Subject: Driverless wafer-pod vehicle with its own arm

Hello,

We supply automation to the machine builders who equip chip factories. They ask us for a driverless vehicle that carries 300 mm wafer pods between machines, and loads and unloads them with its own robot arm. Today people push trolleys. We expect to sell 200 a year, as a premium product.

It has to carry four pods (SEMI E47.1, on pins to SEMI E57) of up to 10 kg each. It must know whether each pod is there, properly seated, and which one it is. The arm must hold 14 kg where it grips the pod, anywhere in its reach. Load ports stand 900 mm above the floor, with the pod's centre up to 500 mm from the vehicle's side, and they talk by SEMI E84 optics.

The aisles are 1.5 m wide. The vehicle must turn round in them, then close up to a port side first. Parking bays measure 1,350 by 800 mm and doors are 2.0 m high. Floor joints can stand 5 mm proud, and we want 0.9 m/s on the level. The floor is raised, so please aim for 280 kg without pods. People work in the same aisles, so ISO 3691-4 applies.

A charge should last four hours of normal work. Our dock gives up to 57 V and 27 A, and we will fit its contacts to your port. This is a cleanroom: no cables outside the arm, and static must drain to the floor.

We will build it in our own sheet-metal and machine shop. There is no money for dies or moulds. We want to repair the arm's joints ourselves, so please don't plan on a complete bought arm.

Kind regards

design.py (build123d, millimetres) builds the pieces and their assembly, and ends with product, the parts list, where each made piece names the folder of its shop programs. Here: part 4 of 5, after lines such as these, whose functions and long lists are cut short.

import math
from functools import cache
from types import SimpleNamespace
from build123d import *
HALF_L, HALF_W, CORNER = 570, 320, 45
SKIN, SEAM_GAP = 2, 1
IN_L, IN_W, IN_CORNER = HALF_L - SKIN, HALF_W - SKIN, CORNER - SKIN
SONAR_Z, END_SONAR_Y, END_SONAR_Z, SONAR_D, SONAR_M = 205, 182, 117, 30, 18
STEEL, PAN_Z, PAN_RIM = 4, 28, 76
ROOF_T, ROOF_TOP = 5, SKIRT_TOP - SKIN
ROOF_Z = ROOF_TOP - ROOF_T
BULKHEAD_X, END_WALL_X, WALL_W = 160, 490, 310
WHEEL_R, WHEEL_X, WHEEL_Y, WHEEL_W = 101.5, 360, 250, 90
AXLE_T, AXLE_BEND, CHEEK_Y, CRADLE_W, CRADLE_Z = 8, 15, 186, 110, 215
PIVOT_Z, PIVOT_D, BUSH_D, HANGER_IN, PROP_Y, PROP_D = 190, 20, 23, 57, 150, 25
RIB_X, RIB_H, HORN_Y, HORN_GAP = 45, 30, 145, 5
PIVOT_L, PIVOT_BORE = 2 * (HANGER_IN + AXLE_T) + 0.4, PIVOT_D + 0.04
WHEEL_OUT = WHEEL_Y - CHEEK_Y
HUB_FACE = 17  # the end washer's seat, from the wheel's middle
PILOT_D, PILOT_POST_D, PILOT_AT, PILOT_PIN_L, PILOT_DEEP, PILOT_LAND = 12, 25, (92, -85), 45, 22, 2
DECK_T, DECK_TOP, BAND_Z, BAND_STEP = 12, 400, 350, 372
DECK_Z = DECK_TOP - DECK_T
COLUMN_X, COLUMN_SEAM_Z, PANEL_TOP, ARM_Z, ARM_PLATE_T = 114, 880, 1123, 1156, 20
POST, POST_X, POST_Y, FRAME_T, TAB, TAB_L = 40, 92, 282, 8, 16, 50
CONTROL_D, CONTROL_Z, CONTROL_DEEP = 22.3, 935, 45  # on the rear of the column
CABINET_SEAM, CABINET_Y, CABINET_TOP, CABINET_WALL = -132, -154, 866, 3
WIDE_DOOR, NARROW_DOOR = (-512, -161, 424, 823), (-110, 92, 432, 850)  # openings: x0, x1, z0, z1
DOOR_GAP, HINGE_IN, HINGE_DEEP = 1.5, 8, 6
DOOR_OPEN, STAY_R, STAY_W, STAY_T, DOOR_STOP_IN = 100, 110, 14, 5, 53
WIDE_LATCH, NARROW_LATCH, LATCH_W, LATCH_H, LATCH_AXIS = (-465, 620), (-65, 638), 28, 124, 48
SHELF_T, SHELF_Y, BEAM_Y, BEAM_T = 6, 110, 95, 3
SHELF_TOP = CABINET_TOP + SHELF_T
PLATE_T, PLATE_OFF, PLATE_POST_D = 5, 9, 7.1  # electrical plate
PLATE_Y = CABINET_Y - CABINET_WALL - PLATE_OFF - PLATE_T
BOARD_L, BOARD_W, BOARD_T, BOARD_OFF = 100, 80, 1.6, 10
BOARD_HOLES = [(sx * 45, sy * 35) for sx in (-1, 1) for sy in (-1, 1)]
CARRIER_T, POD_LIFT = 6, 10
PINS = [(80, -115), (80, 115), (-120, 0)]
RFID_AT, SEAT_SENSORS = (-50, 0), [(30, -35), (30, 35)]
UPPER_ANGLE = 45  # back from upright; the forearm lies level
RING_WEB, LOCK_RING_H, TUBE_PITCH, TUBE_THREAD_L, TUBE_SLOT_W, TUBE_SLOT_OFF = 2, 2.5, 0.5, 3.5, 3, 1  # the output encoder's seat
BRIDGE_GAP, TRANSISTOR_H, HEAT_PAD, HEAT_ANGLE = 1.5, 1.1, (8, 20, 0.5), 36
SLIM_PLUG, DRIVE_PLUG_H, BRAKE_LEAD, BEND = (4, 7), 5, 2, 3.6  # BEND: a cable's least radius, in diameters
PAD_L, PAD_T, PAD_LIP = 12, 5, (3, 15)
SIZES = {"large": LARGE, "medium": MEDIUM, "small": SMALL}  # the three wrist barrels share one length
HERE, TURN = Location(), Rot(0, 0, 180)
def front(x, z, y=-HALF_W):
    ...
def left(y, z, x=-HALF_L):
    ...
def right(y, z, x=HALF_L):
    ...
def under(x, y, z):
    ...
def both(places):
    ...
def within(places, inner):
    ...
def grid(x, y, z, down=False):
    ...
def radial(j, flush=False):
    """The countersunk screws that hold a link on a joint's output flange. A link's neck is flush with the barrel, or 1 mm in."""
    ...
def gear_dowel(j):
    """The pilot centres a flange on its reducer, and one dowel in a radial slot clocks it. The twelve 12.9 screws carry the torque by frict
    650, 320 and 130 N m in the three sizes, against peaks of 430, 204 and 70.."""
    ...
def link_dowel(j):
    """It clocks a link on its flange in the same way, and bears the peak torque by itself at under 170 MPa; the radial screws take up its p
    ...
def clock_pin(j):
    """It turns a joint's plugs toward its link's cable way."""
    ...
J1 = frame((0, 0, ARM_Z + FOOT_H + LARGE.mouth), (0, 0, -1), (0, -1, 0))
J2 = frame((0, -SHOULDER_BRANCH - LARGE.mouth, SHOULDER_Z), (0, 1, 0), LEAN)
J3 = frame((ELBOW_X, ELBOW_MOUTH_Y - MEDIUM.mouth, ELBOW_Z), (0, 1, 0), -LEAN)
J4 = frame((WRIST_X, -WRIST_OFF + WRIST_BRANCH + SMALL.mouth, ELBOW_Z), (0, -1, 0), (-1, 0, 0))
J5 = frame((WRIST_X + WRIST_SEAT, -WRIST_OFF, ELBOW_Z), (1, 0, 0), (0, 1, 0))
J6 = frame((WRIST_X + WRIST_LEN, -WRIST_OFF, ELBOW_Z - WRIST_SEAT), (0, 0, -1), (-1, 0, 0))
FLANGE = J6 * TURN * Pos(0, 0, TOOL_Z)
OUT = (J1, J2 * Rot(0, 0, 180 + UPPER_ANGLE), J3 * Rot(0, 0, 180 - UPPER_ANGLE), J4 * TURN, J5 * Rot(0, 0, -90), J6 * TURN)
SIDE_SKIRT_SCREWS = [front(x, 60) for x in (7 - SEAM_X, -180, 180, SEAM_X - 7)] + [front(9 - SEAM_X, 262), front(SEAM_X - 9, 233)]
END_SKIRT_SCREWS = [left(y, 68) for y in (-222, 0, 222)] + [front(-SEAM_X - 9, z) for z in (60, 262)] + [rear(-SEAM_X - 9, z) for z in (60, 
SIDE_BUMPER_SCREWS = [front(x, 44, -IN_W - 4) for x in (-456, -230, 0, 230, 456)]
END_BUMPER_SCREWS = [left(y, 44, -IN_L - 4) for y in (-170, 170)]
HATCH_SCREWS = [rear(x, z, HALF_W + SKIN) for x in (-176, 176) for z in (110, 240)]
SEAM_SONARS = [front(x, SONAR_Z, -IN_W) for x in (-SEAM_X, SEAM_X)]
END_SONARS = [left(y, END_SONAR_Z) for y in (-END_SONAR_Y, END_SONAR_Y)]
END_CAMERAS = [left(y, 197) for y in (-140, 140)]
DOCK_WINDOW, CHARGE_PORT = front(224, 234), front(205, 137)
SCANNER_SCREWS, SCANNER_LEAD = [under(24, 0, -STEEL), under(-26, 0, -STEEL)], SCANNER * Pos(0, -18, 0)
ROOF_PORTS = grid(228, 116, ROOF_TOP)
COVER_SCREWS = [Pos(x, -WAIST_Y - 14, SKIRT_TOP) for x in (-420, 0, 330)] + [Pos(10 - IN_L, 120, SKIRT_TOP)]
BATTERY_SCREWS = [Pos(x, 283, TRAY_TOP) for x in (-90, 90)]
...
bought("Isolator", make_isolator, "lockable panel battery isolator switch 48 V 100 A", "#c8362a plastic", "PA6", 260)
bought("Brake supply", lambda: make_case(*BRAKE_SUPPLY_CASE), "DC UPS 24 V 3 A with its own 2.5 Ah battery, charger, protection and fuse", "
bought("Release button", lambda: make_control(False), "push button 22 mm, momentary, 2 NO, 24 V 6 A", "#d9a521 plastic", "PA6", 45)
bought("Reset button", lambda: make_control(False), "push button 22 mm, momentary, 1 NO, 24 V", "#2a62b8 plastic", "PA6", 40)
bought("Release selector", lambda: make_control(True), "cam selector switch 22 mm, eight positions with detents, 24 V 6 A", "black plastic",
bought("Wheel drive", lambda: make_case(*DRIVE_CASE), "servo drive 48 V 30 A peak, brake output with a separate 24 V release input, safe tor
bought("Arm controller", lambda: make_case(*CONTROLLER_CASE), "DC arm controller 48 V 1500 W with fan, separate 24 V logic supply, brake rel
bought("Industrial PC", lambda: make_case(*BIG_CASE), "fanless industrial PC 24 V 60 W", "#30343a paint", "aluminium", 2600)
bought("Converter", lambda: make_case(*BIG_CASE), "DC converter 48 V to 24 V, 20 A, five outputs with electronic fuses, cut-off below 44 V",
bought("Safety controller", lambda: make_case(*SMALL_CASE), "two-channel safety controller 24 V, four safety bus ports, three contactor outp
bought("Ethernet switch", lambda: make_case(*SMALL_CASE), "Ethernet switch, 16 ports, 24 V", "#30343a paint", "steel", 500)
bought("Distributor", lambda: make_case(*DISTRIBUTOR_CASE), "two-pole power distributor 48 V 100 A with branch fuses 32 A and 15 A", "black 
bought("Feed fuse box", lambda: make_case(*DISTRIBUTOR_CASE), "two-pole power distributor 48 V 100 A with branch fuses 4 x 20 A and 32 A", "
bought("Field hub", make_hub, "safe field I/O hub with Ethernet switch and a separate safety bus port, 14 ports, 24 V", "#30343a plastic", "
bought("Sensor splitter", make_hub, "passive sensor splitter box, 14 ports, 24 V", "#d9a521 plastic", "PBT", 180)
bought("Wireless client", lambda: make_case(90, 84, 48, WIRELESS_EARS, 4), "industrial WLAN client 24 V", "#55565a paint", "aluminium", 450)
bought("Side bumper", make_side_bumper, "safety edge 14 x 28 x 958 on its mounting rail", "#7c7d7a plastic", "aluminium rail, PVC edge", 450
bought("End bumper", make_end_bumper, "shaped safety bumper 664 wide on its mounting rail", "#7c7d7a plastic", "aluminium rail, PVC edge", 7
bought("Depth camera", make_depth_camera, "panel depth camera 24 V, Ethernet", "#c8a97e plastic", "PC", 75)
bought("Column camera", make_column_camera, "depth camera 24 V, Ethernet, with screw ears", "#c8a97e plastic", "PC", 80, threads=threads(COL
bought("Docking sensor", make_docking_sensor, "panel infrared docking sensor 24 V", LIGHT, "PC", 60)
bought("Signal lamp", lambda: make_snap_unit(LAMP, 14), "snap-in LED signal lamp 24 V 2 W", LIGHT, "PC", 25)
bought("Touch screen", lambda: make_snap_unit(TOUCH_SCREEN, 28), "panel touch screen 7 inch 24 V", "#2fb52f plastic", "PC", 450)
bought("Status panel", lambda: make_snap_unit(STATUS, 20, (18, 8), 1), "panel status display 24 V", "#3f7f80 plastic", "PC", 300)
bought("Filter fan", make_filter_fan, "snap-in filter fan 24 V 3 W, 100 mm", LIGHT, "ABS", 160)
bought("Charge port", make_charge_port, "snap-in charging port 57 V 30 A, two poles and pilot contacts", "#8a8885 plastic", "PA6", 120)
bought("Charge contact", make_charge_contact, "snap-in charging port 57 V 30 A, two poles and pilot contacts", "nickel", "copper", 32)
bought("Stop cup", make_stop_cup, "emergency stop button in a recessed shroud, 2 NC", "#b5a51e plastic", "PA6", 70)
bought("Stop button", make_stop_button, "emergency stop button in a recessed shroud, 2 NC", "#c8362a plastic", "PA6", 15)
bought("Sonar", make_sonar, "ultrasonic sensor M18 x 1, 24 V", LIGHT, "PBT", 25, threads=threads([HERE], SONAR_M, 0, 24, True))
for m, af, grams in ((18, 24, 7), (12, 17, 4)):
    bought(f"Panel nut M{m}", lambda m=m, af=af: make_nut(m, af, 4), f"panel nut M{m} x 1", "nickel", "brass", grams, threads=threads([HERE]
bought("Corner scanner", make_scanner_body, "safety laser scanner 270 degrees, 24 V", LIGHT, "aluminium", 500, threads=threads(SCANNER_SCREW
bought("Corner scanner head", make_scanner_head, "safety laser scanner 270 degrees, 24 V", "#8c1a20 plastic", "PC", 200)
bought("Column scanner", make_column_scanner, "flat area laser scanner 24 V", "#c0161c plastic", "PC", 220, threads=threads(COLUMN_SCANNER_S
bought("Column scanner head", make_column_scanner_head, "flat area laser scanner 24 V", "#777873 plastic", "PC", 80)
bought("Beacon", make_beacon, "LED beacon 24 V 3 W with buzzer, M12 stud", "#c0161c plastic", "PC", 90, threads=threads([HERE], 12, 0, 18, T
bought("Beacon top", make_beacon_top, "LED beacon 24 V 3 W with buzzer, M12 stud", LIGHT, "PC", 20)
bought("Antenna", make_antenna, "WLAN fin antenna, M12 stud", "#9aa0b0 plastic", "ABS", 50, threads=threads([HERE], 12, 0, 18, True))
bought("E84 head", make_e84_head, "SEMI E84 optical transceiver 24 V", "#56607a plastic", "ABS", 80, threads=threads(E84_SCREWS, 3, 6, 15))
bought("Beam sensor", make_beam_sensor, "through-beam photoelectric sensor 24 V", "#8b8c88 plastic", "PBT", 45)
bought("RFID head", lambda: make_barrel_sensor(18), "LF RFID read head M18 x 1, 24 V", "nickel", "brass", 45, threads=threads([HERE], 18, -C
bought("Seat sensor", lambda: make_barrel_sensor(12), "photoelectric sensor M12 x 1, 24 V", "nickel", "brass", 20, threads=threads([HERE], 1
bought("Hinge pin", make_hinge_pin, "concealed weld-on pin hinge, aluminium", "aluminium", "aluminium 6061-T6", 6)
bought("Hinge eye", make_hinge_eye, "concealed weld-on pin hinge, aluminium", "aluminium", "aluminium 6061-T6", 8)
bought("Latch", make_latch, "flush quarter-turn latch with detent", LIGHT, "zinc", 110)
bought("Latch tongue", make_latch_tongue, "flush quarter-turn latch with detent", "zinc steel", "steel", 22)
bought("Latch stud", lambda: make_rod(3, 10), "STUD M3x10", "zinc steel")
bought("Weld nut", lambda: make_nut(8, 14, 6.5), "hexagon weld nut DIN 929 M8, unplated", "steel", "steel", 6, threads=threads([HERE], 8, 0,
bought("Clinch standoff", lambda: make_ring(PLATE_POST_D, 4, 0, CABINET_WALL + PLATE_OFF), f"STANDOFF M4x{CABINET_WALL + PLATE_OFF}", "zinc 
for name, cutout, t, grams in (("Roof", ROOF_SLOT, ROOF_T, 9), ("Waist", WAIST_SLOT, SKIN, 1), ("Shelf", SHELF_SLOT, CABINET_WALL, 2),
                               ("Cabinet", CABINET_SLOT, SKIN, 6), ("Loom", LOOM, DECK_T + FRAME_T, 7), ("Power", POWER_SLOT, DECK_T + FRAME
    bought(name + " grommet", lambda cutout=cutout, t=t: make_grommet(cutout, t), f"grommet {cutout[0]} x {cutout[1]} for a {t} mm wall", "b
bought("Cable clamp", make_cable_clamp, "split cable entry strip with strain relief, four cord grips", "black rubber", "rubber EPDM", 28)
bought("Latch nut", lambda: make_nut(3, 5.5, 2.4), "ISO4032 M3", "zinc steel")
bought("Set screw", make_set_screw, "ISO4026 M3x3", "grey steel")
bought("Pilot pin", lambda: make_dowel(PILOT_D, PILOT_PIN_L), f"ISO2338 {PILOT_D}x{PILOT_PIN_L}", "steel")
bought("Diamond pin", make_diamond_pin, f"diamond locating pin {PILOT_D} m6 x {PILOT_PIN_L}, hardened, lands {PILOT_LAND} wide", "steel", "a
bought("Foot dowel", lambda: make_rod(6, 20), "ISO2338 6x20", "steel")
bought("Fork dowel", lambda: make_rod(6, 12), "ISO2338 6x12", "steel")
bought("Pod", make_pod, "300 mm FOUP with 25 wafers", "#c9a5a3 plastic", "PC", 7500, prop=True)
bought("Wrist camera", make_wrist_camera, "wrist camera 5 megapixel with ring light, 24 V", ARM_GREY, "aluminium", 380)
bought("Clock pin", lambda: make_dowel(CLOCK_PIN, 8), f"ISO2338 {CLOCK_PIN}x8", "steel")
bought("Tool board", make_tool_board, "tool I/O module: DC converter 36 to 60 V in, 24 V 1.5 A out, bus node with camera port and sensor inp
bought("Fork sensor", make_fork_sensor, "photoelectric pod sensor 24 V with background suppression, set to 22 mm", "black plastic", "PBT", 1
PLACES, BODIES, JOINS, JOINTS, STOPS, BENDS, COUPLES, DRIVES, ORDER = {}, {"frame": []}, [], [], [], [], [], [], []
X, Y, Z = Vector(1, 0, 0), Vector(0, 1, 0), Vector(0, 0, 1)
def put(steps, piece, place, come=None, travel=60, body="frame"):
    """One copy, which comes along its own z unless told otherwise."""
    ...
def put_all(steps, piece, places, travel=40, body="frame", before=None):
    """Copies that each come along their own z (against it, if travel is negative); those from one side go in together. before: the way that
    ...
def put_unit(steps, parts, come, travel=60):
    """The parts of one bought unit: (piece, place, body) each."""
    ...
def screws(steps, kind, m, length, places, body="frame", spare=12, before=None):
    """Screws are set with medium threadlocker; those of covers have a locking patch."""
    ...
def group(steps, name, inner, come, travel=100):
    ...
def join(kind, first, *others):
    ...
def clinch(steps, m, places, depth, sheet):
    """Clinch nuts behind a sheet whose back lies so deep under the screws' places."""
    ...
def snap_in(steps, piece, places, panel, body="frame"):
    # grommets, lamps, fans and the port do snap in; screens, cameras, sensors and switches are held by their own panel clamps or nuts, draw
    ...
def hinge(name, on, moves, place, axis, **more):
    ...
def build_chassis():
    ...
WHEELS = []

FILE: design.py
def build_axle(name, at, body):
    """Two wheel units in a cradle that hangs on a pin: one axle rocks against two preloaded rubber springs, the other is propped."""
    steps, outside = [], []
    cradle, ribs = put(steps, "Axle cradle", at, body=body), put_all(steps, "Cradle rib", [at, at * TURN], body=body)
    join("weld", cradle, *ribs)
    pivot = put(steps, "Pivot block", at, -Z, 200, body)
    screws(steps, "Cap", 8, 25, within([at], BLOCK_SCREWS), body)
    ends = [at * right(0, PIVOT_Z, CRADLE_W / 2), at * left(0, PIVOT_Z, -CRADLE_W / 2)]
    join("press", pivot, *put_all(steps, "Pivot bush", ends, 30, body))
    if body == "frame":
        put_all(steps, "Axle prop", [at * Pos(0, y, CRADLE_Z + AXLE_T) for y in (-PROP_Y, PROP_Y)])
        screws(steps, "Cap", 8, 20, within([at], PROP_FOOT_SCREWS))
    put_all(steps, "Axle hanger", [at, at * TURN], 100)
    tips = [at * right(0, PIVOT_Z, PIVOT_L / 2), at * left(0, PIVOT_Z, -PIVOT_L / 2)]
    put(steps, "Pivot pin", tips[0], travel=150)
    put_all(steps, "End washer", tips)
    screws(steps, "Cap", 8, 20, within(tips, [Pos(0, 0, 4)]))
    for seat, hand in zip(within([at], GEAR_SEATS), ("left", "right")):  # the rollers on the floor lie across the diagonals, so that it turns on the spot
        wheel = f"{name} {'near' if seat.position.Y < 0 else 'far'} wheel"
        motor = put_unit(steps, [("Gear motor", seat, body), ("Gear shaft", seat, wheel)], [Vector(way(seat)) * -90, Z * -150])
        screws(steps, "Cap", 8, 20, within([seat], GEAR_SCREWS), body)
        roll = Rot(0, 0, 180 * (way(seat, 0, 1, 0)[2] < 0))  # key and lowest roller point down
        PLACES["Gear shaft"][-1] = seat * roll
        put(steps, "Wheel key", seat * roll, -Z, 30, wheel)
        hub = seat * roll * Pos(0, 0, WHEEL_OUT)
        # each roller turns on its pin in two bearings, drawn fixed to its wheel
        rollers = [(f"Wheel roller {hand}", hub * p, wheel) for p in roller_places(1 if hand == "right" else -1)]
        tyre = put_unit(outside, [(f"Wheel hub {hand}", hub, wheel)] + rollers, way(seat), 130)[1:]
        put(outside, "End washer", hub * Pos(0, 0, HUB_FACE), body=wheel)
        screws(outside, "Cap", 8, 20, [hub * Pos(0, 0, HUB_FACE + 4)], wheel)
        hinge(wheel, body, wheel, hub, Y)
        DRIVES.append({"joint": wheel, "by": motor, "rated": 29, "peak": 80, "speed": 600, "brake": True})
        WHEELS.append([wheel, *tyre])
    if body != "frame":
        # The hanger's screws squeeze both springs, which are drawn free, and they stay seated over the whole travel. They resist roll with
        # 2 x 200 N/mm x 150 mm squared, 157 N m a degree: a 5 mm sill shifts 180 N of a wheel's 790 N, and the full 2 degrees (17 mm) shift 630 N.
        BENDS.extend([put(ORDER, "Bump stop", at * Pos(0, y, ROOF_Z), -Z, 300), cradle] for y in (-PROP_Y, PROP_Y))
        tilt = round(math.degrees(HORN_GAP / HORN_Y), 1)
        JOINTS.insert(0, {"name": "rocker", "type": "hinge", "on": "frame", "moves": body, "at": spot(at, z=PIVOT_Z), "axis": way(at, 1, 0, 0),
                          "range": [-tilt, tilt], "holds_by": "load"})
        STOPS.extend({"joint": "rocker", "at": a, "between": [ribs[0], "Top plate-1"]} for a in (-tilt, tilt))
    group(ORDER, name + " axle", steps, -Z, 320)
    screws(ORDER, "Cap", 8, 16, within([at], HANGER_SCREWS + PROP_SCREWS))
    ORDER.extend(outside)  # the wheels go on through the arches


def build_deck():
    snap_in(ORDER, "Roof grommet", ROOF_PORTS, "Top plate-1")
    put_all(ORDER, "Sensor splitter", both([LOWER_SPLITTER]))
    screws(ORDER, "Cap", 4, 8, both(within([LOWER_SPLITTER], HUB_EARS)))
    put_all(ORDER, "Top cover", [HERE, TURN], 140)
    screws(ORDER, "Button", 4, 6, both(COVER_SCREWS))
    for turn in (HERE, TURN):
        for piece, slot in (("Waist side", WAIST_SIDE_LEAD), ("Waist end", WAIST_END_LEAD)):
            snap_in(ORDER, "Waist grommet", [turn * slot], put(ORDER, piece, turn, Z, 120))
    screws(ORDER, "Button", 4, 6, both(WAIST_SIDE_SCREWS + WAIST_END_SCREWS))
    for k, (piece, post) in enumerate(zip(("Pilot pin", "Diamond pin"), PILOTS), 1):
        join("press", f"Pilot post-{k}", put(ORDER, piece, post * Pos(0, 0, DECK_Z - ROOF_TOP - PILOT_DEEP) * Rot(0, 0, math.degrees(math.atan2(*PILOT_AT[::-1])))))
    put(ORDER, "Deck", HERE)
    screws(ORDER, "Cap", 8, 130, both(DECK_SCREWS))


def build_column():
    steps = []
    foot = put(steps, "Column foot", HERE)
    posts = put_all(steps, "Column post", grid(POST_X, POST_Y, 0), 50)
    plate = put(steps, "Switchgear plate", HERE)
    join("weld", foot, *posts, plate)
    for turn, pair in zip((HERE, TURN), (posts[:2], posts[2:])):
        join("weld", put(steps, "Column rail", turn * RAIL, way(turn, -1, 0, 0)), *pair, plate)
    join("weld", put(steps, "Column head", HERE), *posts)
    for place in both(TABS):
        x, y, z = place.position
        facing = Pos(x, y, z) * Rot(0, 180 * (x * y < 0), 0) if y < 0 else Pos(x, y, z) * TURN * Rot(0, 180 * (x * y < 0), 0)
        join("weld", posts[2 * (x > 0) + (y > 0)], put(steps, "Panel tab", facing, Y * math.copysign(1, y), 30))
    group(ORDER, "column frame", steps, Z)
    screws(ORDER, "Cap", 8, 140, COLUMN_SCREWS)
    put(ORDER, "Arm controller", CONTROLLER, [Z * 2, Y * -500])
    screws(ORDER, "Cap", 5, 10, within([CONTROLLER], CONTROLLER_EARS))
    snap_in(ORDER, "Loom grommet", [LOOM_HOLE], "Deck-1")
    snap_in(ORDER, "Power grommet", [POWER_HOLE], "Deck-1")
    for piece, places in (("Distributor", [DISTRIBUTOR]), ("Feed fuse box", [FEEDS]), ("Contactor", CONTACTORS), ("Precharge relay", [PRECHARGE])):
        put_all(ORDER, piece, places, 160)  # each unit, fuse and screw faces the door
    screws(ORDER, "Cap", 4, 8, SWITCHGEAR_SCREWS)
    put_all(ORDER, "Field hub", both([COLUMN_HUB]))
    put(ORDER, "Brake supply", BRAKE_SUPPLY)
    screws(ORDER, "Cap", 4, 10, within(both([COLUMN_HUB]) + [BRAKE_SUPPLY], HUB_EARS))
    put(ORDER, "Arm plate", HERE)
    screws(ORDER, "Countersunk", 8, 30, ARM_PLATE_SCREWS)
    put_unit(ORDER, [("Beacon", BEACON, "frame"), ("Beacon top", BEACON, "frame")], Z)
    put_all(ORDER, "Antenna", both([ANTENNA]))
    put(ORDER, "Wireless client", WIRELESS)
    screws(ORDER, "Cap", 4, 12, within([WIRELESS], WIRELESS_EARS))
    for k, turn in enumerate((HERE, TURN)):
        steps = []
        put(steps, "Sensor bridge", turn * BRIDGE)
        put(steps, "E84 head", turn * BRIDGE, -Z)
        screws(steps, "Countersunk", 3, 12, within([turn * BRIDGE], E84_SCREWS))
        group(ORDER, f"E84 unit {k + 1}", steps, Z)
        screws(ORDER, "Cap", 4, 40, within([turn * BRIDGE], BRIDGE_SCREWS))
        panel = put(ORDER, "Side panel", turn, [Vector(way(turn, *move)) for move in ((-20, 0, 0), (0, 0, 12), (-480, 0, 0))])
        screws(ORDER, "Button", 4, 8, within([turn], SIDE_PANEL_SCREWS))
        snap_in(ORDER, "Status panel", [turn * STATUS_PANEL], panel)
        snap_in(ORDER, "Cabinet grommet", [turn * CABINET_PORT], panel)


def build_cabinet(turn, units):
    steps, out = [], way(turn, 0, -1, 0)
    wall, posts = put(steps, "Cabinet wall", turn), within([turn], PLATE_POSTS)
    clinch(steps, 4, [turn * WALL_FLANGE_SCREW], SKIN + CABINET_WALL, wall)
    join("press", wall, *put_all(steps, "Clinch standoff", within(posts, [Pos(0, 0, -CABINET_WALL)]), -20))
    snap_in(steps, "Shelf grommet", [turn * SHELF_PORT], wall)
    for ring in RINGS:
        put(steps, "Cabinet ring", turn * ring, out)
    screws(steps, "Button", 4, 12, within([turn], within(RINGS, RING_WALL_SCREWS)))
    put(steps, "Electrical plate", turn, out, 200)
    screws(steps, "Button", 4, 10, within(posts, [Pos(0, 0, PLATE_OFF + PLATE_T)]))
    for piece, place, lugs in zip((*units, "Sensor splitter"), (BIG_UNIT, SMALL_UNIT, UPPER_SPLITTER), (BIG_EARS, SMALL_EARS, HUB_EARS)):
        put(steps, piece, turn * place, travel=200)
        screws(steps, "Cap", 4, 10, within([turn * place], lugs))
    corners = [turn * IO_BOARD * Pos(*p) for p in BOARD_HOLES]
    put_all(steps, standoff(3, BOARD_OFF, 6), within(corners, [Pos(0, 0, -BOARD_OFF)]))
    put(steps, "IO board", turn * IO_BOARD, travel=200)
    screws(steps, "Button", 3, 6, within(corners, [Pos(0, 0, BOARD_T)]))
    group(ORDER, units[0] + " cabinet", steps, [Z * 12, Vector(out) * 250])
    screws(ORDER, "Cap", 5, 25, within([turn * RINGS[0]], SILL_SCREWS))


def hang_door(steps, name, piece, turn, door, latch, panel):
    body, inward = name + " door", way(turn, 0, 1, 0)
    leaf = put(steps, piece, turn, way(turn, 0, -1, 0), body=body)
    x, y = door[1] - DOOR_GAP - HINGE_IN, HINGE_DEEP - HALF_W
    for place in (turn * front(x, door[3] - DOOR_GAP, y), turn * front(x, door[2] + DOOR_GAP, y) * TURN):
        pin, eye = put_unit(steps, [("Hinge pin", place, "frame"), ("Hinge eye", place, body)], inward)
        join("weld", panel, pin)  # TIG
        join("weld", leaf, eye)
    seat = turn * front(*latch)
    studs = within([seat], LATCH_STUDS)
    join("press", leaf, *put_all(steps, "Latch stud", studs, 20, body))
    case, tongue = put_unit(steps, [("Latch", seat, body), ("Latch tongue", seat * Pos(0, LATCH_AXIS, 0), name + " latch")], inward)
    put_all(steps, "Latch nut", within(studs, [Pos(0, 0, SKIN + 3)]), 20, body)
    pivot = turn * Pos(x, y, door[2] + DOOR_GAP)
    join("weld", leaf, put(steps, "Door stay", pivot, inward, body=body))
    head = screws(steps, "Cap", 6, 8, [pivot * STAY_SCREW], body)[0]
    hinge(body, "frame", body, pivot, Z, range=[0, DOOR_OPEN], after={name + " latch": 90})
    hinge(name + " latch", body, name + " latch", seat * Pos(0, LATCH_AXIS, 0), Vector(inward), range=[0, 90], holds_by=[case, tongue])
    STOPS.append({"joint": body, "at": DOOR_OPEN, "between": [head, panel]})
    return leaf


def clad(side, turn):
    out, steps = way(turn, 0, -1, 0), []
    skin = put(steps, "Cabinet skin", turn)
    corners = [turn * front(WIDE_DOOR[0], z, -IN_W) for z in (WIDE_DOOR[2] + DOOR_STOP_IN, WIDE_DOOR[3] - DOOR_STOP_IN)]
    join("weld", skin, *put_all(steps, "Door stop", corners, -60))
    door = hang_door(steps, side + " cabinet", "Wide door", turn, WIDE_DOOR, WIDE_LATCH, skin)
    snap_in(steps, "Touch screen", [turn * SCREEN], door, side + " cabinet door")
    snap_in(steps, "Filter fan", [turn * FILTER_FAN], door, side + " cabinet door")
    place = turn * STOP_BUTTON
    join("snap", skin, put_unit(steps, [("Stop cup", place, "frame"), ("Stop button", place, "frame")], way(place), 80)[0])  # held by a ring nut; the button latches when pressed, drawn fixed
    for fish, hole in ((BAND_FISHES[0], FISH_HIGH), (BAND_FISHES[1], FISH_HIGH), (SEAM_FISH, FISH_LOW)):
        put(steps, "Fish plate", turn * fish, way(turn, 0, 1, 0))
        screws(steps, "Button", 4, 6, [turn * fish * hole])
    group(ORDER, side + " cabinet front", steps, out, 250)
    screws(ORDER, "Button", 4, 10, within([turn], within(RINGS, RING_SKIN_SCREWS)))
    screws(ORDER, "Button", 4, 8, [turn * WALL_FLANGE_SCREW])
    steps = []
    panel = put(steps, "Lower panel", turn)
    hang_door(steps, side + " column", "Narrow door", turn, NARROW_DOOR, NARROW_LATCH, panel)
    put(steps, "Fish plate", turn * BAND_FISHES[2], way(turn, 0, 1, 0))
    screws(steps, "Button", 4, 6, [turn * BAND_FISHES[2] * FISH_HIGH])
    group(ORDER, side + " column front", steps, [Vector(way(turn, *move)) for move in ((0, -20, 0), (-40, 0, 0), (0, -130, 0))])  # its stay hooks behind the post
    screws(ORDER, "Button", 4, 8, within([turn], LOWER_PANEL_SCREWS))
    screws(ORDER, "Button", 4, 6, [turn * SEAM_FISH * FISH_HIGH])
    screws(ORDER, "Button", 4, 10, within([turn], within(RINGS, [RING_PANEL_SCREW])))
    steps, place = [], turn * COLUMN_SCANNER
    panel = put(steps, "Upper panel" if turn is HERE else "Control panel", turn)
    if turn is TURN:
        for piece, seat in zip(("Release button", "Release selector", "Reset button"), CONTROLS):
            snap_in(steps, piece, [seat], panel)
    put_unit(steps, [("Column scanner", place, "frame"), ("Column scanner head", place, "frame")], out)
    screws(steps, "Button", 4, 10, within([place], COLUMN_SCANNER_SCREWS))
    put(steps, "Column camera", turn * COLUMN_CAMERA, way(turn, 0, 1, 0))
    screws(steps, "Button", 4, 8, within([turn * COLUMN_CAMERA], COLUMN_CAMERA_SCREWS))
    group(ORDER, side + " column top", steps, out)
    screws(ORDER, "Button", 4, 8, within([turn], UPPER_PANEL_SCREWS))
    band = put(ORDER, "Side band", turn, out)
    screws(ORDER, "Button", 4, 10, within([turn], SIDE_BAND_SCREWS))
    screws(ORDER, "Button", 4, 6, within([turn], within(BAND_FISHES, [FISH_LOW])))
    snap_in(ORDER, "Signal lamp", [turn * BAND_LAMP], band)
    put(ORDER, "End band", turn, way(turn, -1, 0, 0), 150)
    screws(ORDER, "Button", 4, 10, within([turn], END_BAND_SCREWS))


POD_SEATS, PICKED, LIFT = [], 1, 120  # the arm lifts the upper left pod off its pins


def build_place(name, place, blocks):
    steps = []
    put(steps, "Carrier plate", place)
    pins = put_all(steps, "Pod pin", [place * Pos(*p, CARRIER_T) for p in PINS])
    screws(steps, "Countersunk", 5, 12, within([place], PIN_SCREWS))
    for piece, m, spots in (("RFID head", 18, [RFID_AT]), ("Seat sensor", 12, SEAT_SENSORS)):
        put_all(steps, piece, [place * Pos(*p) for p in spots], -60)
        put_all(steps, f"Panel nut M{m}", [place * under(*p, 0) for p in spots])
    group(ORDER, name + " carrier", steps, Z)
    screws(ORDER, "Countersunk", 5, 12, within([place], CARRIER_SCREWS))
    put_all(ORDER, "Beam sensor", blocks)
    screws(ORDER, "Cap", 5, 16, within(blocks, [BLOCK_SCREW]))
    POD_SEATS.append((place * Pos(0, 0, POD_LIFT), pins))


def build_shelf(side, turn):
    build_place("lower " + side, turn * LOWER_PLACE, within([turn], LOWER_BLOCKS))
    steps = []
    clinch(steps, 5, within([turn], BEAM_SCREWS), SHELF_T + BEAM_T, put(steps, "Shelf beam", turn))
    group(ORDER, side + " shelf beam", steps, Z, 60)
    screws(ORDER, "Cap", 6, 12, within([turn], BEAM_END_SCREWS))
    steps = []
    if side == "left":
        clinch(steps, 5, EDGE_RAIL_SCREWS, SHELF_T + 3, put(steps, "Edge rail", turn))
        put(steps, "Shelf left", turn)
        screws(steps, "Countersunk", 5, 12, EDGE_RAIL_SCREWS)
        group(ORDER, "shelf with rail", steps, -X, 500)
    else:
        put(ORDER, "Shelf right", turn, X, 500)
    screws(ORDER, "Countersunk", 5, 16, within([turn * RINGS[1]], HEAD_SCREWS))
    screws(ORDER, "Countersunk", 5, 12, within([turn], BEAM_SCREWS))
    build_place("upper " + side, turn * UPPER_PLACE, within([turn], UPPER_BLOCKS))


def build_skirts():
    steps = []
    put(steps, "Battery", HERE)
    put_all(steps, "Battery runner", both([SLIDE]), -30)
    screws(steps, "Countersunk", 4, 12, both(within([SLIDE], RUNNER_SCREWS)))
    group(ORDER, "battery with runners", steps, Y, 620)  # drawn out, it hangs on the slides' stops until both release levers are pressed
    put_all(ORDER, "Thumb screw", BATTERY_SCREWS, 22, before=Y * 60)  # their collars lock the pack in, and leave its weight on the slides
    for turn in (HERE, TURN):
        steps = []
        skirt = put(steps, "Front skirt" if turn is HERE else "Rear skirt", turn)
        if turn is HERE:
            snap_in(steps, "Docking sensor", [DOCK_WINDOW], skirt)
            poles = [("Charge contact", CHARGE_PORT * Pos(0, y, 0), "frame") for y in (-13.75, 13.75)]
            join("snap", skirt, put_unit(steps, [("Charge port", CHARGE_PORT, "frame")] + poles, -Y)[0])
        else:
            clinch(steps, 4, HATCH_SCREWS, 2 * SKIN, skirt)
            snap_in(steps, "Isolator", [ISOLATOR], skirt)
        group(ORDER, skirt + " with fittings", steps, way(turn, 0, -1, 0))
        screws(ORDER, "Button", 4, 6, within([turn], SIDE_SKIRT_SCREWS))
        steps = []
        skirt = put(steps, "End skirt", turn)
        snap_in(steps, "Depth camera", within([turn], END_CAMERAS), skirt)
        put_all(steps, "Sonar", within([turn], END_SONARS))
        put_all(steps, "Panel nut M18", within([turn], within(END_SONARS, [under(0, 0, -SKIN)])))
        group(ORDER, skirt + " with sensors", steps, way(turn, -1, 0, 0), 150)
        screws(ORDER, "Button", 4, 6, within([turn], END_SKIRT_SCREWS))
        put(ORDER, "Side bumper", turn, way(turn, 0, -1, 0))
        put(ORDER, "End bumper", turn, way(turn, -1, 0, 0), 150)
        screws(ORDER, "Button", 4, 8, within([turn], SIDE_BUMPER_SCREWS + END_BUMPER_SCREWS))
    put(ORDER, "Battery hatch", HERE, Y)
    screws(ORDER, "Button", 4, 8, HATCH_SCREWS)

def build_joint(steps, name, size, at, out, housing, output, axis):
    """A cartridge built on the bench and slid into its barrel; housing and output are the bodies on its two sides, and the output stands at out and turns about axis."""
    j, shared, rotor = SIZES[size], "small" if size == "small" else "large", name + " rotor"
    forward, back, dowel = way(at), way(at, z=-1), f"Joint dowel {size}"
    gear = []
    case, plate, generator = put_unit(gear, [(f"Reducer housing {size}", at, housing), (f"Reducer output {size}", out, output), (f"Wave generator {size}", at, rotor)], forward)
    join("glue", plate, put(gear, dowel, out * Pos(0, 0, -j.dowel[1]) * gear_dowel(j), travel=40, body=output))  # anaerobic retaining compound; no press bears on the crossed rollers
    shaft = put(gear, f"Rotor shaft {size}", at, back, body=rotor)
    screws(gear, "Cap", *j.input_screw, within([at], rotor_screws(j)), rotor)
    magnets = put(gear, f"Rotor {size}", at, back, 80, rotor)
    join("glue", shaft, magnets)
    race = at * Pos(0, 0, j.race_z)
    join("press", shaft, put_unit(gear, [(f"Bearing outer ring {shared}", race, housing), (f"Bearing inner ring {shared}", race, rotor)], back)[1])
    cartridge = []
    carrier = put(cartridge, f"Motor carrier {size}", at, body=housing)
    stator = put(cartridge, f"Stator {size}", at, forward, 100, housing)
    join("glue", carrier, stator)
    group(cartridge, name + " gear", gear, forward, 130)
    seat = at * Pos(0, 0, j.brake_z)
    put(cartridge, f"Wave washer {shared}", seat, back, body=housing)  # the reducer locates the shaft; the rear bearing floats in its bore against this spring
    put_unit(cartridge, [(f"Brake {size}", seat, housing), (f"Brake disc {size}", seat, rotor)], back)
    screws(cartridge, "Cap", 3, j.brake[3], within([at], brake_screws(j)), housing)
    join("glue", shaft, put(cartridge, f"Motor encoder ring {shared}", at * Pos(0, 0, j.board_z + 2), back, body=rotor))
    put_all(cartridge, standoff(3, j.post, 6), within([at], post_seats(j, j.brake_z)), body=housing)
    group(steps, name + " cartridge", cartridge, forward, j.back + 40)
    screws(steps, "Cap", *j.screw, within([at], flange_screws(j)), housing)
    seal = put(steps, f"Lip seal {size}", at, body=housing)
    hub = []
    flange = put(hub, f"Output flange {size}", out, body=output)
    tube = put(hub, f"Cable tube {size}", at, back, body=output)
    join("press", flange, tube, put(hub, dowel, out * Pos(0, 0, -j.dowel[1] / 2) * link_dowel(j), travel=40, body=output))
    group(steps, name + " output", hub, forward, j.back + 40)
    screws(steps, "Cap", *j.out_screw, within([out], output_screws(j)), output)
    board = at * Pos(0, 0, j.board_z)
    drive = put(steps, f"Joint drive {size}", board, back, body=housing)
    join("glue", drive, *put_all(steps, "Heat pad", within([board], within(heat_seats(j), [Pos(0, 0, TRANSISTOR_H)])), 60, housing))  # drawn free; the bridge squeezes them by a fifth
    steady, race = [], at * Pos(0, 0, j.bridge_z)
    bridge = put(steady, f"Tube bridge {size}", at, body=housing)
    join("press", bridge, put_unit(steady, [(f"Tube bearing outer ring {shared}", race, housing), (f"Tube bearing inner ring {shared}", race, output)], back)[0])
    group(steps, name + " bridge", steady, back, 60)  # it finds its centre on the tube, and is then screwed down
    screws(steps, "Button", 3, 12, within([at], post_seats(j, j.bridge_z)), housing)
    put(steps, f"Output encoder ring {shared}", at * Pos(0, 0, j.ring_seat), back, body=output)
    put(steps, f"Lock ring {shared}", at * Pos(0, 0, j.ring_seat - RING_WEB), back, body=output)
    lid = []
    put(lid, f"Joint cap {size}", at, body=housing)
    put(lid, f"Cap O-ring {size}", at * Pos(0, 0, groove_z(j)), body=housing)
    group(steps, name + " cap", lid, back, 40)
    put_all(steps, "Set screw", within([at], cap_screws(j)), 15, housing)
    hinge(rotor, housing, rotor, at, axis)  # it runs in the reducer's input bearings and the rear ball bearing
    COUPLES.append({"follows": rotor, "drive": name, "ratio": -RATIO, "between": [generator, plate], "unit": True})
    return [stator, magnets], seal


# Each axis: joint size, place, the bodies before and after it, its direction, its travel each way, its angle as drawn, and its speed.
AXES = {"J1 base": ("large", J1, "frame", "shoulder", Z, 270, 0, 120),
        "J2 shoulder": ("large", J2, "shoulder", "upper arm", Y, 180, -UPPER_ANGLE, 120),
        "J3 elbow": ("medium", J3, "upper arm", "forearm", Y, 163, 90 + UPPER_ANGLE, 180),
        "J4 wrist 1": ("small", J4, "forearm", "wrist 1", Y, 180, 0, 150),
        "J5 wrist 2": ("small", J5, "wrist 1", "wrist 2", X, 180, 90, 150),
        "J6 flange": ("small", J6, "wrist 2", "hand", -Z, 270, 0, 180)}
# Rated: the gear's limit for the cubic mean of a cycle; peak: its limit at any moment. Through the gear at 80 % the motors hold 346, 173 and 60 N m without end.
# With 14 kg at the fork's seat, stretched out, J2, J3 and J4 hold 322, 162 and 56 N m. Every loaded move has its empty one: a mean of 262, 130 and 44.
TORQUES = {"large": (280, 430), "medium": (140, 204), "small": (50, 70)}


def build_link(piece, place, body, carried):
    """The steps that build a link with the joints in its barrels."""
    steps = []
    link = put(steps, piece, place, body=body)
    for n in carried:
        name, (size, at, before, after, axis, travel, angle, speed) = list(AXES.items())[n]
        hinge(name, before, after, at, axis, range=[-travel - angle, travel - angle])
        pin = put(steps, "Clock pin", at * clock_pin(SIZES[size]) * Pos(0, 0, -5), body=body)
        motor, seal = build_joint(steps, name, size, at, OUT[n], body, *((before, -axis) if body == after else (after, axis)))
        join("press", link, pin, seal)
        DRIVES.append({"joint": name, "by": motor, "rated": TORQUES[size][0], "peak": TORQUES[size][1], "speed": speed, "brake": True})
    return steps


def couple(steps, n, link):
    """Puts a link on joint n's pilot and dowel, and screws the socket to the flange."""
    size, at, before, after = list(AXES.values())[n][:4]
    j = SIZES[size]
    group(steps, after + " link", link, way(at, z=-1 if n < 2 else 1), 40)
    screws(steps, "Countersunk", *j.radial[1:], within([OUT[n]], radial(j, after in ("forearm", "hand"))), before if n < 2 else after, 45)


def build_arm():
    base = Pos(0, 0, ARM_Z)
    join("press", "Arm plate-1", *put_all(ORDER, "Foot dowel", within([base * Pos(0, 0, -12)], FOOT_DOWELS)))
    put(ORDER, "Arm foot", base)
    screws(ORDER, "Cap", 10, 30, within([base], FOOT_SCREWS))
    shoulder = build_link("Shoulder", J1, "shoulder", [0])
    couple(shoulder, 1, build_link("Upper arm", J2, "upper arm", [1, 2]))  # on the bench, where the lower screws are free
    couple(ORDER, 0, shoulder)
    for n, piece, place, body in ((2, "Forearm", J4, "forearm"), (3, "Wrist link", J5, "wrist 1"), (4, "Wrist link", J6, "wrist 2")):
        couple(ORDER, n, build_link(piece, place, body, [n + 1]))
    steps, posts = build_link("Tool housing", FLANGE, "hand", []), within([FLANGE], TOOL_POSTS)
    put_all(steps, standoff(3, BOARD_OFF, 6), posts, 70, "hand")
    put(steps, "Tool board", FLANGE * TOOL_BOARD, body="hand")
    screws(steps, "Button", 3, 6, within(posts, [Pos(0, 0, BOARD_OFF + BOARD_T)]), "hand", 50)
    couple(ORDER, 5, steps)
    put(ORDER, "Wrist camera", FLANGE, X, body="hand")
    screws(ORDER, "Cap", 4, 20, within([FLANGE], CAMERA_SCREWS), "hand")
    steps = []
    root = put(steps, "Fork root", FLANGE, body="hand")
    join("press", root, *put_all(steps, "Fork dowel", within([FLANGE], [TOOL_PIN * Pos(0, 0, -6)] + within(WEDGE_DOWELS, [under(0, 0, 0)])), -20, "hand"))
    put(steps, "Fork", FLANGE, -X, body="hand")
    screws(steps, "Cap", 4, 12, within([FLANGE], WEDGE_SCREWS), "hand")
    put_all(steps, "Fork key", within([FLANGE], FORK_KEYS), body="hand")
    screws(steps, "Countersunk", 3, 8, within([FLANGE], FORK_KEY_SCREWS), "hand")
    pads = within([FLANGE], FORK_PADS)
    put_all(steps, "Fork pad", pads, body="hand")
    screws(steps, "Button", 3, 12, within(pads, [Pos(0, 0, PAD_T)]), "hand")
    group(ORDER, "fork", steps, -Z, 30)
    screws(ORDER, "Cap", 6, 20, within([FLANGE], TOOL_SCREWS[1:3]), "hand", before=X * -60)
    screws(ORDER, "Cap", 6, 20, within([FLANGE], TOOL_SCREWS[::3]), "hand", 60)
    put(ORDER, "Fork sensor", FLANGE * FORK_SENSOR, body="hand")
    screws(ORDER, "Cap", 3, 8, within([FLANGE * FORK_SENSOR], SENSOR_SCREWS), "hand", 40)
    put(ORDER, "Fork cover", FLANGE, -X, 30, "hand")
    screws(ORDER, "Countersunk", 3, 8, within([FLANGE], FORK_COVER_SCREWS), "hand")


def load_pods():
    for k, (place, pins) in enumerate(POD_SEATS):
        pod = put(ORDER, "Pod", place, [Z * 22, X * math.copysign(520, place.position.X)], body="pod" if k == PICKED else "frame")
        if k == PICKED:
            JOINTS.append({"name": "pod lift", "type": "slide", "on": "frame", "moves": "pod", "at": spot(place), "axis": [0, 0, 1], "range": [0, LIFT],
                           "loose": True, "after": {"J1 base": 90}})
        else:
            JOINS.extend([pod, pin, "rests"] for pin in pins)


def build():
    build_chassis()
    build_axle("right", AXLE, "frame")
    build_axle("left", TURN * AXLE, "rocker")
    build_deck()
    build_column()
    build_cabinet(HERE, ("Industrial PC", "Safety controller"))
    build_cabinet(TURN, ("Converter", "Ethernet switch"))
    for side, end, turn in (("front", "left", HERE), ("rear", "right", TURN)):
        clad(side, turn)
        build_shelf(end, turn)
    build_skirts()
    build_arm()
    load_pods()


def placed(piece):
    shape = SHAPES[piece]()
    return [place * shape for place in PLACES[piece]]


# ---------------------------------------------------------------- cables
# The looms are tied to the frame every 150 mm; ties and plug housings are not drawn
CABLES = []
RED, BLACK, ORANGE, GREY, BLUE, GREEN = "#b3261e rubber", "black rubber", "#d9731a rubber", "#77797c rubber", "#2a62b8 rubber", "#7fae2a rubber"
HUB_PLANE, CABINET_PLANE, WAIST_PLANE = END_WALL_X + 53, -272, ROOF_TOP + 82  # where leads run before they turn into their plugs
LANES = (-248, -232)


def cable(d, finish, route, turn=HERE):
    """route: points on the frame, or (body, point). Its corners are rounded."""
    bodies = [p[0] if isinstance(p[0], str) else "frame" for p in route]
    points = [(turn * Pos(*(p[1] if isinstance(p[0], str) else p))).position for p in route]
    ways = [(b - a).normalized() for a, b in zip(points, points[1:])]
    through = [(bodies[0], points[0], ways[0])]
    for body, p, a, b in zip(bodies[1:], points[1:], ways, ways[1:]):
        reach = BEND * d * math.tan(math.radians(a.get_angle(b)) / 2)
        through += [(body, p - a * reach, a), (body, p + b * reach, b)] if reach > 0.5 else [(body, p, b)]
    through.append((bodies[-1], points[-1], ways[-1]))
    kept = through[:1] + [q for p, q in zip(through, through[1:]) if (q[1] - p[1]).length > 0.01]
    CABLES.append({"d": d, "finish": finish, "through": [[body, xyz(p), xyz(heading)] for body, p, heading in kept]})


def on(body, *points):
    return [(body, p) for p in points]


def into(place, reach=18):
    """The end of a cable that goes into a plug along its z."""
    return [spot(place, z=reach), spot(place)]


def behind(place, depth, reach=18):
    """The start of a lead at the back of a unit."""
    return [spot(place, z=-depth), spot(place, z=-depth - reach)]


def plug(case, place, k, shift=0):
    w, h, depth, lugs, m, plugs = case
    return place * Pos(shift, h * ((k + 0.5) / plugs - 0.5), depth + 8)


def hub_leads(hub, routes, turn, d=4, trunks=1):
    """Leads to a hub's ports; its first ports are left for the trunks."""
    for route, port in zip(routes, HUB_PORTS[trunks:]):
        cable(d, GREY, route + into(hub * port, HUB_PLANE - (hub * port).position.X if hub is END_HUB else 18), turn)


def riser(k, z, lane=0):
    """From the waist up the side of the column and into the cabinet; k: its place in the loom."""
    x, y, side = -26 - 7 * (k % 3), LOOM_Y - 15 + 7 * (k // 3), -76 - 6 * k
    return [(x, y + 70, WAIST_PLANE), (x, y, WAIST_PLANE), (x, y, 425), (side, LANES[lane], 485), (side, LANES[lane], z)] + doorway(z, lane)[1:]


def doorway(z, lane=0):
    """From the column into the cabinet, in one of two lanes."""
    return [(-70, LANES[lane], z), (-136, LANES[lane], z), (-170, CABINET_PLANE, z)]


def turned_round(points):
    return [(-x, -y, z) for x, y, z in points]


def in_cabinet(case, place, k, shift=0):
    end = plug(case, place, k, shift)
    return into(end, end.position.Y - CABINET_PLANE)


def io_plug(name, shift=0):
    end = IO_BOARD * Pos(*IO_PLUGS[name], BOARD_T) * Pos(0, shift, 0)
    return into(end, end.position.Y - CABINET_PLANE)


def seen(turn, points):
    """Points of the half at turn, on the vehicle."""
    return points if turn is HERE else turned_round(points)


def from_below(box, x, y, z):
    """The end of a cable that comes along the waist at height z, and rises through the power slot into the foot of a fuse box."""
    x, y = box.position.X + x, y - LOOM_Y
    return [(x, y, z), (x, y, box.position.Z - DISTRIBUTOR_CASE[1] / 2)]

def wire_half(turn, side, axle):
    """One axle with its end of the base, one cabinet with its two pod places, and half of the column."""
    wall, hub, inside, near = END_WALL_X + STEEL + DRIVE_CASE[2] + 4, HUB_PLANE, END_WALL_X - 35, turn is HERE
    other = TURN if near else HERE  # the cabinet that stands over this axle
    buses, seams = [], []
    for s, drive, sonar in zip((-1, 1), WHEEL_DRIVES, (SEAM_SONARS[1], TURN * SEAM_SONARS[0])):
        y, levels = s * CLAMP_Y, [plug(DRIVE_CASE, drive, k).position.Z for k in range(4)]
        leave = [[(wall, drive.position.Y + s * 17.5, z), (wall, y, z), (x, y, z)] for x, z in zip((440, inside, 440, 470), levels)]
        z = WAIST_PLANE - 22 - 10 * (s > 0)
        feed = from_below(FEEDS, 13 if near else -13, 8 * s - 1, z)
        cable(8, BLACK, seen(turn, leave[0] + [(440, s * 62, levels[0]), (215, s * 62, levels[0]), (215, s * 62, z)]) + [(feed[0][0], 0, z)] + feed)
        buses.append(into(plug(DRIVE_CASE, drive, 1), 18)[::-1])
        seams.append(behind(sonar, 24, 30) + [(inside, s * 200, SONAR_Z), leave[1][2], (hub, y, levels[1])])
        for d, finish, start, x, z in ((7, ORANGE, leave[2] + [(420, y, levels[2] - 6)], 229, levels[2] - 6), (5, BLUE, leave[3] + [(440, y, 198)], 213, 198)):  # phases and brake; encoder
            cable(d, finish, start + on(axle, (290, y, z), (x, s * 101, z), (x, s * 101, WHEEL_R + 11)), turn)
    cameras = [[spot(TURN * p, s * DEPTH_CAMERA[0] / 2, 0, -14), spot(TURN * p, s * 80, 0, -14)] for s, p in zip((-1, 1), END_CAMERAS)]
    sonars = [behind(TURN * p, 24) + [(hub - 19, s * 150, END_SONAR_Z), (hub, s * 115, END_SONAR_Z)] for s, p in zip((1, -1), END_SONARS)]
    edges = [behind(BUMPER_LEADS[0], STEEL + 2, IN_L - STEEL - 2 - hub), behind(BUMPER_LEADS[1], STEEL + 2, 112) + [(472, -185, 102), (hub, -170, 102)]]
    scanner = behind(SCANNER_LEAD, 0, 24) + [(hub, -200, 224)]
    pilot = [behind(CHARGE_PORT * Pos(-10, 25, 0), 26, 224) + [(inside, -72, 156), (inside, -172, 156), (hub, -172, 156)]] * near
    hub_leads(END_HUB, edges + sonars + buses + seams + cameras + [scanner] + pilot, turn, trunks=2)

    for k, (d, finish, cabinet) in enumerate(((6, BLUE, TURN), (5, ORANGE, HERE))):  # Ethernet and 24 V to the switch; the safety bus to the safety controller
        z, port, same = 148 + 8 * k, END_HUB * HUB_PORTS[k], cabinet is other
        trunk = into(port, hub - port.position.X)[::-1] + [(hub, 120, z), (hub, 172, z), (inside, 172, z), (inside, 72, z), (245 + 10 * k, 72, z), (245 + 10 * k, 72, WAIST_PLANE)]
        loom = riser(near, 700, near) + in_cabinet(SMALL_CASE, SMALL_UNIT, 3, 12 * near)
        cable(d, finish, seen(turn, trunk + [(90, 10, WAIST_PLANE)] * (not same)) + seen(cabinet, loom))
        trunk = seen(other, into(COLUMN_HUB * HUB_PORTS[k], 30 + 8 * k)[::-1])
        loom = [(-65, LANES[near], 914 + 8 * k), (-65, LANES[near], 712)] + doorway(712, near)[1:] + in_cabinet(SMALL_CASE, SMALL_UNIT, 2, 12 * near)
        cable(d, finish, trunk + seen(cabinet, loom))
    inlets = [into(plug(DRIVE_CASE, drive, 2, shift), 16) for drive, shift in zip(WHEEL_DRIVES + WHEEL_DRIVES[1:], (0, -8, 8))]  # the brakes' release inputs
    cable(4, RED, inlets[0][::-1] + inlets[1], turn)
    trunk = inlets[2][::-1] + [(inlets[2][0][0], 172, 164), (inside, 172, 164), (inside, 72, 164), (235, 72, 164), (235, 72, WAIST_PLANE)]
    loom = turned_round(riser(3 + near, 780, 1)[:5]) + [(50 + 5 * near, 248, 840), (50 + 5 * near, 248, 890)]
    cable(4, RED, seen(turn, trunk + [(90, 10, WAIST_PLANE)] * (not near)) + loom + behind(RELEASE_SELECTOR * Pos(-4, 5 * near - 5, 0), CONTROL_DEEP, 27)[::-1])
    z, (x, y, _) = WAIST_LEAD_Z, spot(WAIST_END_LEAD)
    seats = [Pos(*p) for p in (RFID_AT, *SEAT_SENSORS)]
    blocks = [behind(p, 0, DECK_TOP - z) for p in LOWER_BLOCKS]
    out_end = [[(x - 30, y + s, z), (x + 30, y + s, z)] for s in (-6, 6)]
    out_side = [turned_round([spot(WAIST_SIDE_LEAD, s, z=25), spot(WAIST_SIDE_LEAD, s, z=-25)]) for s in (-6, 6)]
    hub_leads(LOWER_SPLITTER, [blocks[2], blocks[0] + out_end[0], blocks[1] + out_end[1]] + [behind(LOWER_PLACE * p, 26) for p in seats]
              + [blocks[3] + out_side[0], behind(TURN * BAND_LAMP, 14) + out_side[1]], other, 3)
    cable(6, GREY, into(LOWER_SPLITTER * HUB_PORTS[0], WAIST_PLANE - ROOF_TOP - 22)[::-1] + [(-90, -30, WAIST_PLANE)] + riser(2, 580) + io_plug("lower"), other)
    x, y, z = spot(SHELF_PORT)
    through = [[(x + s, y + 14, z - 3), (x + s, y - 70, z - 3)] for s in (-20, -10, 0, 10, 20)]
    hanging = [behind(UPPER_PLACE * p, 26, 14) for p in seats]
    blocks = [behind(p, 0, SHELF_TOP - z + 3) for p in UPPER_BLOCKS]
    hub_leads(UPPER_SPLITTER, [blocks[2], blocks[3] + through[4], hanging[1] + through[3], hanging[2] + through[2], hanging[0] + through[1], blocks[1] + through[0], blocks[0]], other, 3)
    cable(6, GREY, into(UPPER_SPLITTER * HUB_PORTS[0], PLATE_Y - 22 - CABINET_PLANE)[::-1] + io_plug("upper"), other)

    sensors = [behind(COLUMN_SCANNER, 0, 80), behind(COLUMN_CAMERA, 24, 70), behind(STATUS_PANEL, 20, 30),
               [spot(BRIDGE, 14, -12, 19), spot(E84_LEAD, z=19), spot(E84_LEAD, z=-60)]] + [behind(BEACON, 18, 60)] * (other is HERE)
    hub_leads(COLUMN_HUB, sensors, other, trunks=2)
    door, x, y = side + " cabinet door", WIDE_DOOR[1] - DOOR_GAP - HINGE_IN, HINGE_DEEP - HALF_W
    host = in_cabinet(SMALL_CASE, SMALL_UNIT, 3, -12) if near else in_cabinet(BIG_CASE, BIG_UNIT, 2, 12)  # the switch in the rear cabinet, the PC in the front one
    for place, (z0, z1), end in ((SCREEN, (647, 725), host), (FILTER_FAN, (497, 600), io_plug("fan"))):
        start = spot(place, (TOUCH_SCREEN if place is SCREEN else FAN)[0] / 2 - 0.1, 0, -16)
        cable(4, GREY, on(door, start, (x - 30, start[1], z0), (x, y, z0)) + [(x, y, z1), (x - 30, y + 36, z1)] + end, other)  # it twists on the hinge's line


def wire_supply():
    """Red and black single cores from the battery through both contactors to the feed fuses; behind its fuse each feed is one two-core cable."""
    y, fuse_y, z = SOCKET.position.Y, MAIN_FUSE.position.Y, WAIST_PLANE - 40

    def beside(case, place, k, x, z):
        """A point on the side of a plug of the switchgear."""
        return xyz(plug(case, place, k).position + Vector(x, -3.5, z))

    def swung(end, x):
        """From a plug's side out to x."""
        return [end, (x, *end[1:])]

    cable(8, RED, [(40, y, 110), (100, y, 110), (100, fuse_y + 20, 190), *into(plug(SWITCH_CASE, MAIN_FUSE, 0), 50)])
    cable(8, RED, into(plug(SWITCH_CASE, MAIN_FUSE, 1), 80)[::-1] + [(-183, -235, 220), (-183, 150, 220)] + behind(ISOLATOR * Pos(-13, 0, 0), 50, 45)[::-1])
    out = behind(ISOLATOR * Pos(13, 0, 0), 50, 113)
    cable(8, RED, out + [(*out[1][:2], z), (-90, 150, z)] + from_below(DISTRIBUTOR, -12, -9, z))
    cable(8, BLACK, [(-40, y, 110), (-100, y, 110), (-100, y, 205), (-200, y, 205), (-200, 143, 205), (-200, 143, z - 10), (-70, 135, z - 10)] + from_below(DISTRIBUTOR, 13, -9, z - 10))
    for finish, s in ((RED, -1), (BLACK, 1)):
        for box, contactor in ((DISTRIBUTOR, FIRST_CONTACTOR), (FEEDS, SECOND_CONTACTOR)):
            cable(8, finish, [beside(DISTRIBUTOR_CASE, box, 7, 8 * s, 4.6), beside(SWITCH_CASE, contactor, 0, 8 * s, -8)])
        cable(8, finish, [beside(SWITCH_CASE, FIRST_CONTACTOR, 1, 13, 4.2 * s), beside(SWITCH_CASE, SECOND_CONTACTOR, 1, -13, 4.2 * s)])
    cable(5, BLACK, [beside(SWITCH_CASE, SECOND_CONTACTOR, 1, 0, 8), beside(SWITCH_CASE, PRECHARGE, 0, 0, -8)])  # the precharge path bridges the second contactor
    cable(5, BLACK, into(plug(SWITCH_CASE, PRECHARGE, 1, -8), 26)[::-1] + into(plug(SWITCH_CASE, SECOND_CONTACTOR, 0, -8), 26))
    cable(9, ORANGE, swung(beside(SWITCH_CASE, CHARGE_CONTACTOR, 0, -13, 0), -82) + swung(beside(DISTRIBUTOR_CASE, DISTRIBUTOR, 5, -15, 0), -82)[::-1])
    down = [(-94, 230, 760), (-82, 192, 560), (-82, 192, 490), (-57, 192, 435), (-57, 192, 304), (-30, 60, 304), (140, -20, 304), (240, -170, 325), (240, -185, 230)]
    cable(9, ORANGE, swung(beside(SWITCH_CASE, CHARGE_CONTACTOR, 1, -13, -3), -94) + down + behind(CHARGE_PORT, 26, 60)[::-1])
    pilot = [(x + 7, y - 5, z + 7) for x, y, z in down]  # the dock feeds the charge contactor's coil
    cable(4, ORANGE, swung(beside(SWITCH_CASE, CHARGE_CONTACTOR, 1, -13, 5), -87) + pilot + behind(CHARGE_PORT * Pos(10, 25, 0), 26, 60)[::-1])
    for k, place in enumerate(CONTACTORS + [PRECHARGE]):  # each coil and its mirror contact
        height, start = 612 + 7 * k, into(plug(SWITCH_CASE, place, 0, 7), 15 + 5 * (k % 2))[::-1]
        lane = [(-104, *start[1][1:]), (-104, 100, height), (-104, LANES[1], height)]
        cable(4, ORANGE, start + lane + doorway(height, 1)[1:] + in_cabinet(SMALL_CASE, SMALL_UNIT, 0, 8 * k - 12))
    cable(4, GREY, behind(DOCK_WINDOW, 20, 60) + [(260, -150, 234), (260, -150, WAIST_PLANE)] + riser(3, 590) + in_cabinet(BIG_CASE, BIG_UNIT, 0, 12))
    pack = into(SOCKET * Pos(0, 0, 50), 60)[::-1]  # the pack's protection board reports to the PC
    cable(4, GREY, pack + [(-210, y + 10, 190), (-210, -140, 190), (-210, -140, WAIST_PLANE)] + riser(4, 596, 1) + in_cabinet(BIG_CASE, BIG_UNIT, 0))
    power, start = into(plug(CONTROLLER_CASE, CONTROLLER, 0), 40), xyz(FEEDS.position + Vector(DISTRIBUTOR_CASE[0] / 2, 21, 0))
    cable(9, BLACK, swung(start, 98) + [(98, start[1], 760), (98, power[0][1], 760), (98, *power[0][1:])] + power)
    cable(6, BLACK, into(plug(DISTRIBUTOR_CASE, DISTRIBUTOR, 7), 24)[::-1] + turned_round(doorway(622) + in_cabinet(BIG_CASE, BIG_UNIT, 2)))


def wire_controls():
    """The brake supply feeds the release button, and that the selector; the reset button goes to the safety controller."""
    def back(place, x=0, y=0, reach=16):
        return behind(place * Pos(x, y, 0), CONTROL_DEEP, reach)

    charge, feed = (into(plug(BRAKE_SUPPLY_CASE, BRAKE_SUPPLY, k), 24) for k in (0, 1))
    converter = turned_round(in_cabinet(BIG_CASE, BIG_UNIT, 1, 12)[::-1] + doorway(705)[:0:-1])
    cable(5, BLACK, converter + [(58, 248, 705), (58, 254, 780), (58, 254, 880), (20, 150, charge[0][2])] + charge)
    end = back(RELEASE_BUTTON, 4, 0, 45)[::-1]
    cable(5, RED, feed[::-1] + [(*end[0][:2], feed[0][2])] + end)
    cable(4, RED, back(RELEASE_BUTTON, -4) + back(RELEASE_SELECTOR, 5)[::-1])
    end = into(plug(CONTROLLER_CASE, CONTROLLER, 4, -12), 40)
    cable(5, RED, back(RELEASE_SELECTOR, 0, 6, HALF_W - CONTROL_DEEP - end[0][1]) + end)
    cable(4, ORANGE, back(RESET_BUTTON, reach=400) + [(-56, LANES[0], 900), (-56, LANES[0], 705)] + doorway(705)[1:] + in_cabinet(SMALL_CASE, SMALL_UNIT, 2, 6))


def wire_cabinets():
    def across(z):
        """From the rear cabinet past the arm controller into the front one."""
        return turned_round(doorway(z))[::-1][:2] + [(88, 248, z), (88, -215, z)] + doorway(z)

    def rear_plug(*where):
        return turned_round(in_cabinet(*where))[::-1]

    cable(6, BLACK, rear_plug(BIG_CASE, BIG_UNIT, 3, 12) + across(660) + in_cabinet(BIG_CASE, BIG_UNIT, 3, 12))
    cable(5, BLACK, rear_plug(BIG_CASE, BIG_UNIT, 3, 0) + across(672) + in_cabinet(SMALL_CASE, SMALL_UNIT, 1, 12))
    cable(5, BLUE, rear_plug(SMALL_CASE, SMALL_UNIT, 0, -12) + across(645) + in_cabinet(BIG_CASE, BIG_UNIT, 2))
    cable(5, BLACK, rear_plug(BIG_CASE, BIG_UNIT, 3, -12) + rear_plug(SMALL_CASE, SMALL_UNIT, 1, -12)[::-1])
    cable(5, BLUE, in_cabinet(BIG_CASE, BIG_UNIT, 3, -12)[::-1] + in_cabinet(SMALL_CASE, SMALL_UNIT, 1, -12))
    cable(5, GREY, in_cabinet(BIG_CASE, BIG_UNIT, 0, -12)[::-1] + io_plug("host"))
    cable(5, GREY, in_cabinet(BIG_CASE, BIG_UNIT, 1)[::-1] + across(605)[::-1] + turned_round(io_plug("host")))
    stop = behind(STOP_BUTTON, 58, 24)
    cable(5, ORANGE, stop + [(-440, CABINET_PLANE, 800)] + in_cabinet(SMALL_CASE, SMALL_UNIT, 3, -12))
    cable(5, ORANGE, turned_round(stop + [(-440, CABINET_PLANE, 790), (-290, CABINET_PLANE, 686)]) + across(686) + in_cabinet(SMALL_CASE, SMALL_UNIT, 2, -12))
    cable(5, ORANGE, in_cabinet(SMALL_CASE, SMALL_UNIT, 1)[::-1] + doorway(632)[::-1] + [(-20, -200, 700), (-20, -200, 820)] + into(plug(CONTROLLER_CASE, CONTROLLER, 1, -12), 24))
    for d, finish, start, z, k in ((5, BLUE, rear_plug(SMALL_CASE, SMALL_UNIT, 0, 12), 688, 3), (5, BLACK, rear_plug(BIG_CASE, BIG_UNIT, 1), 650, 4)):  # the arm controller's orders; its logic supply
        end = into(plug(CONTROLLER_CASE, CONTROLLER, k, 12), 24)
        cable(d, finish, start + turned_round(doorway(z, 1))[:0:-1] + [(78, -LANES[1], z), (78, end[0][1], z + 50), (78, *end[0][1:])] + end)
    cable(5, BLUE, behind(WIRELESS, 0, 120) + into(TURN * COLUMN_HUB * HUB_PORTS[-1]))
    for turn, x in ((HERE, 4), (TURN, -4)):
        cable(3, BLACK, behind(turn * ANTENNA * Pos(-3, 0, 0), 18, 50) + [spot(WIRELESS, x, z=-68), spot(WIRELESS, x)])
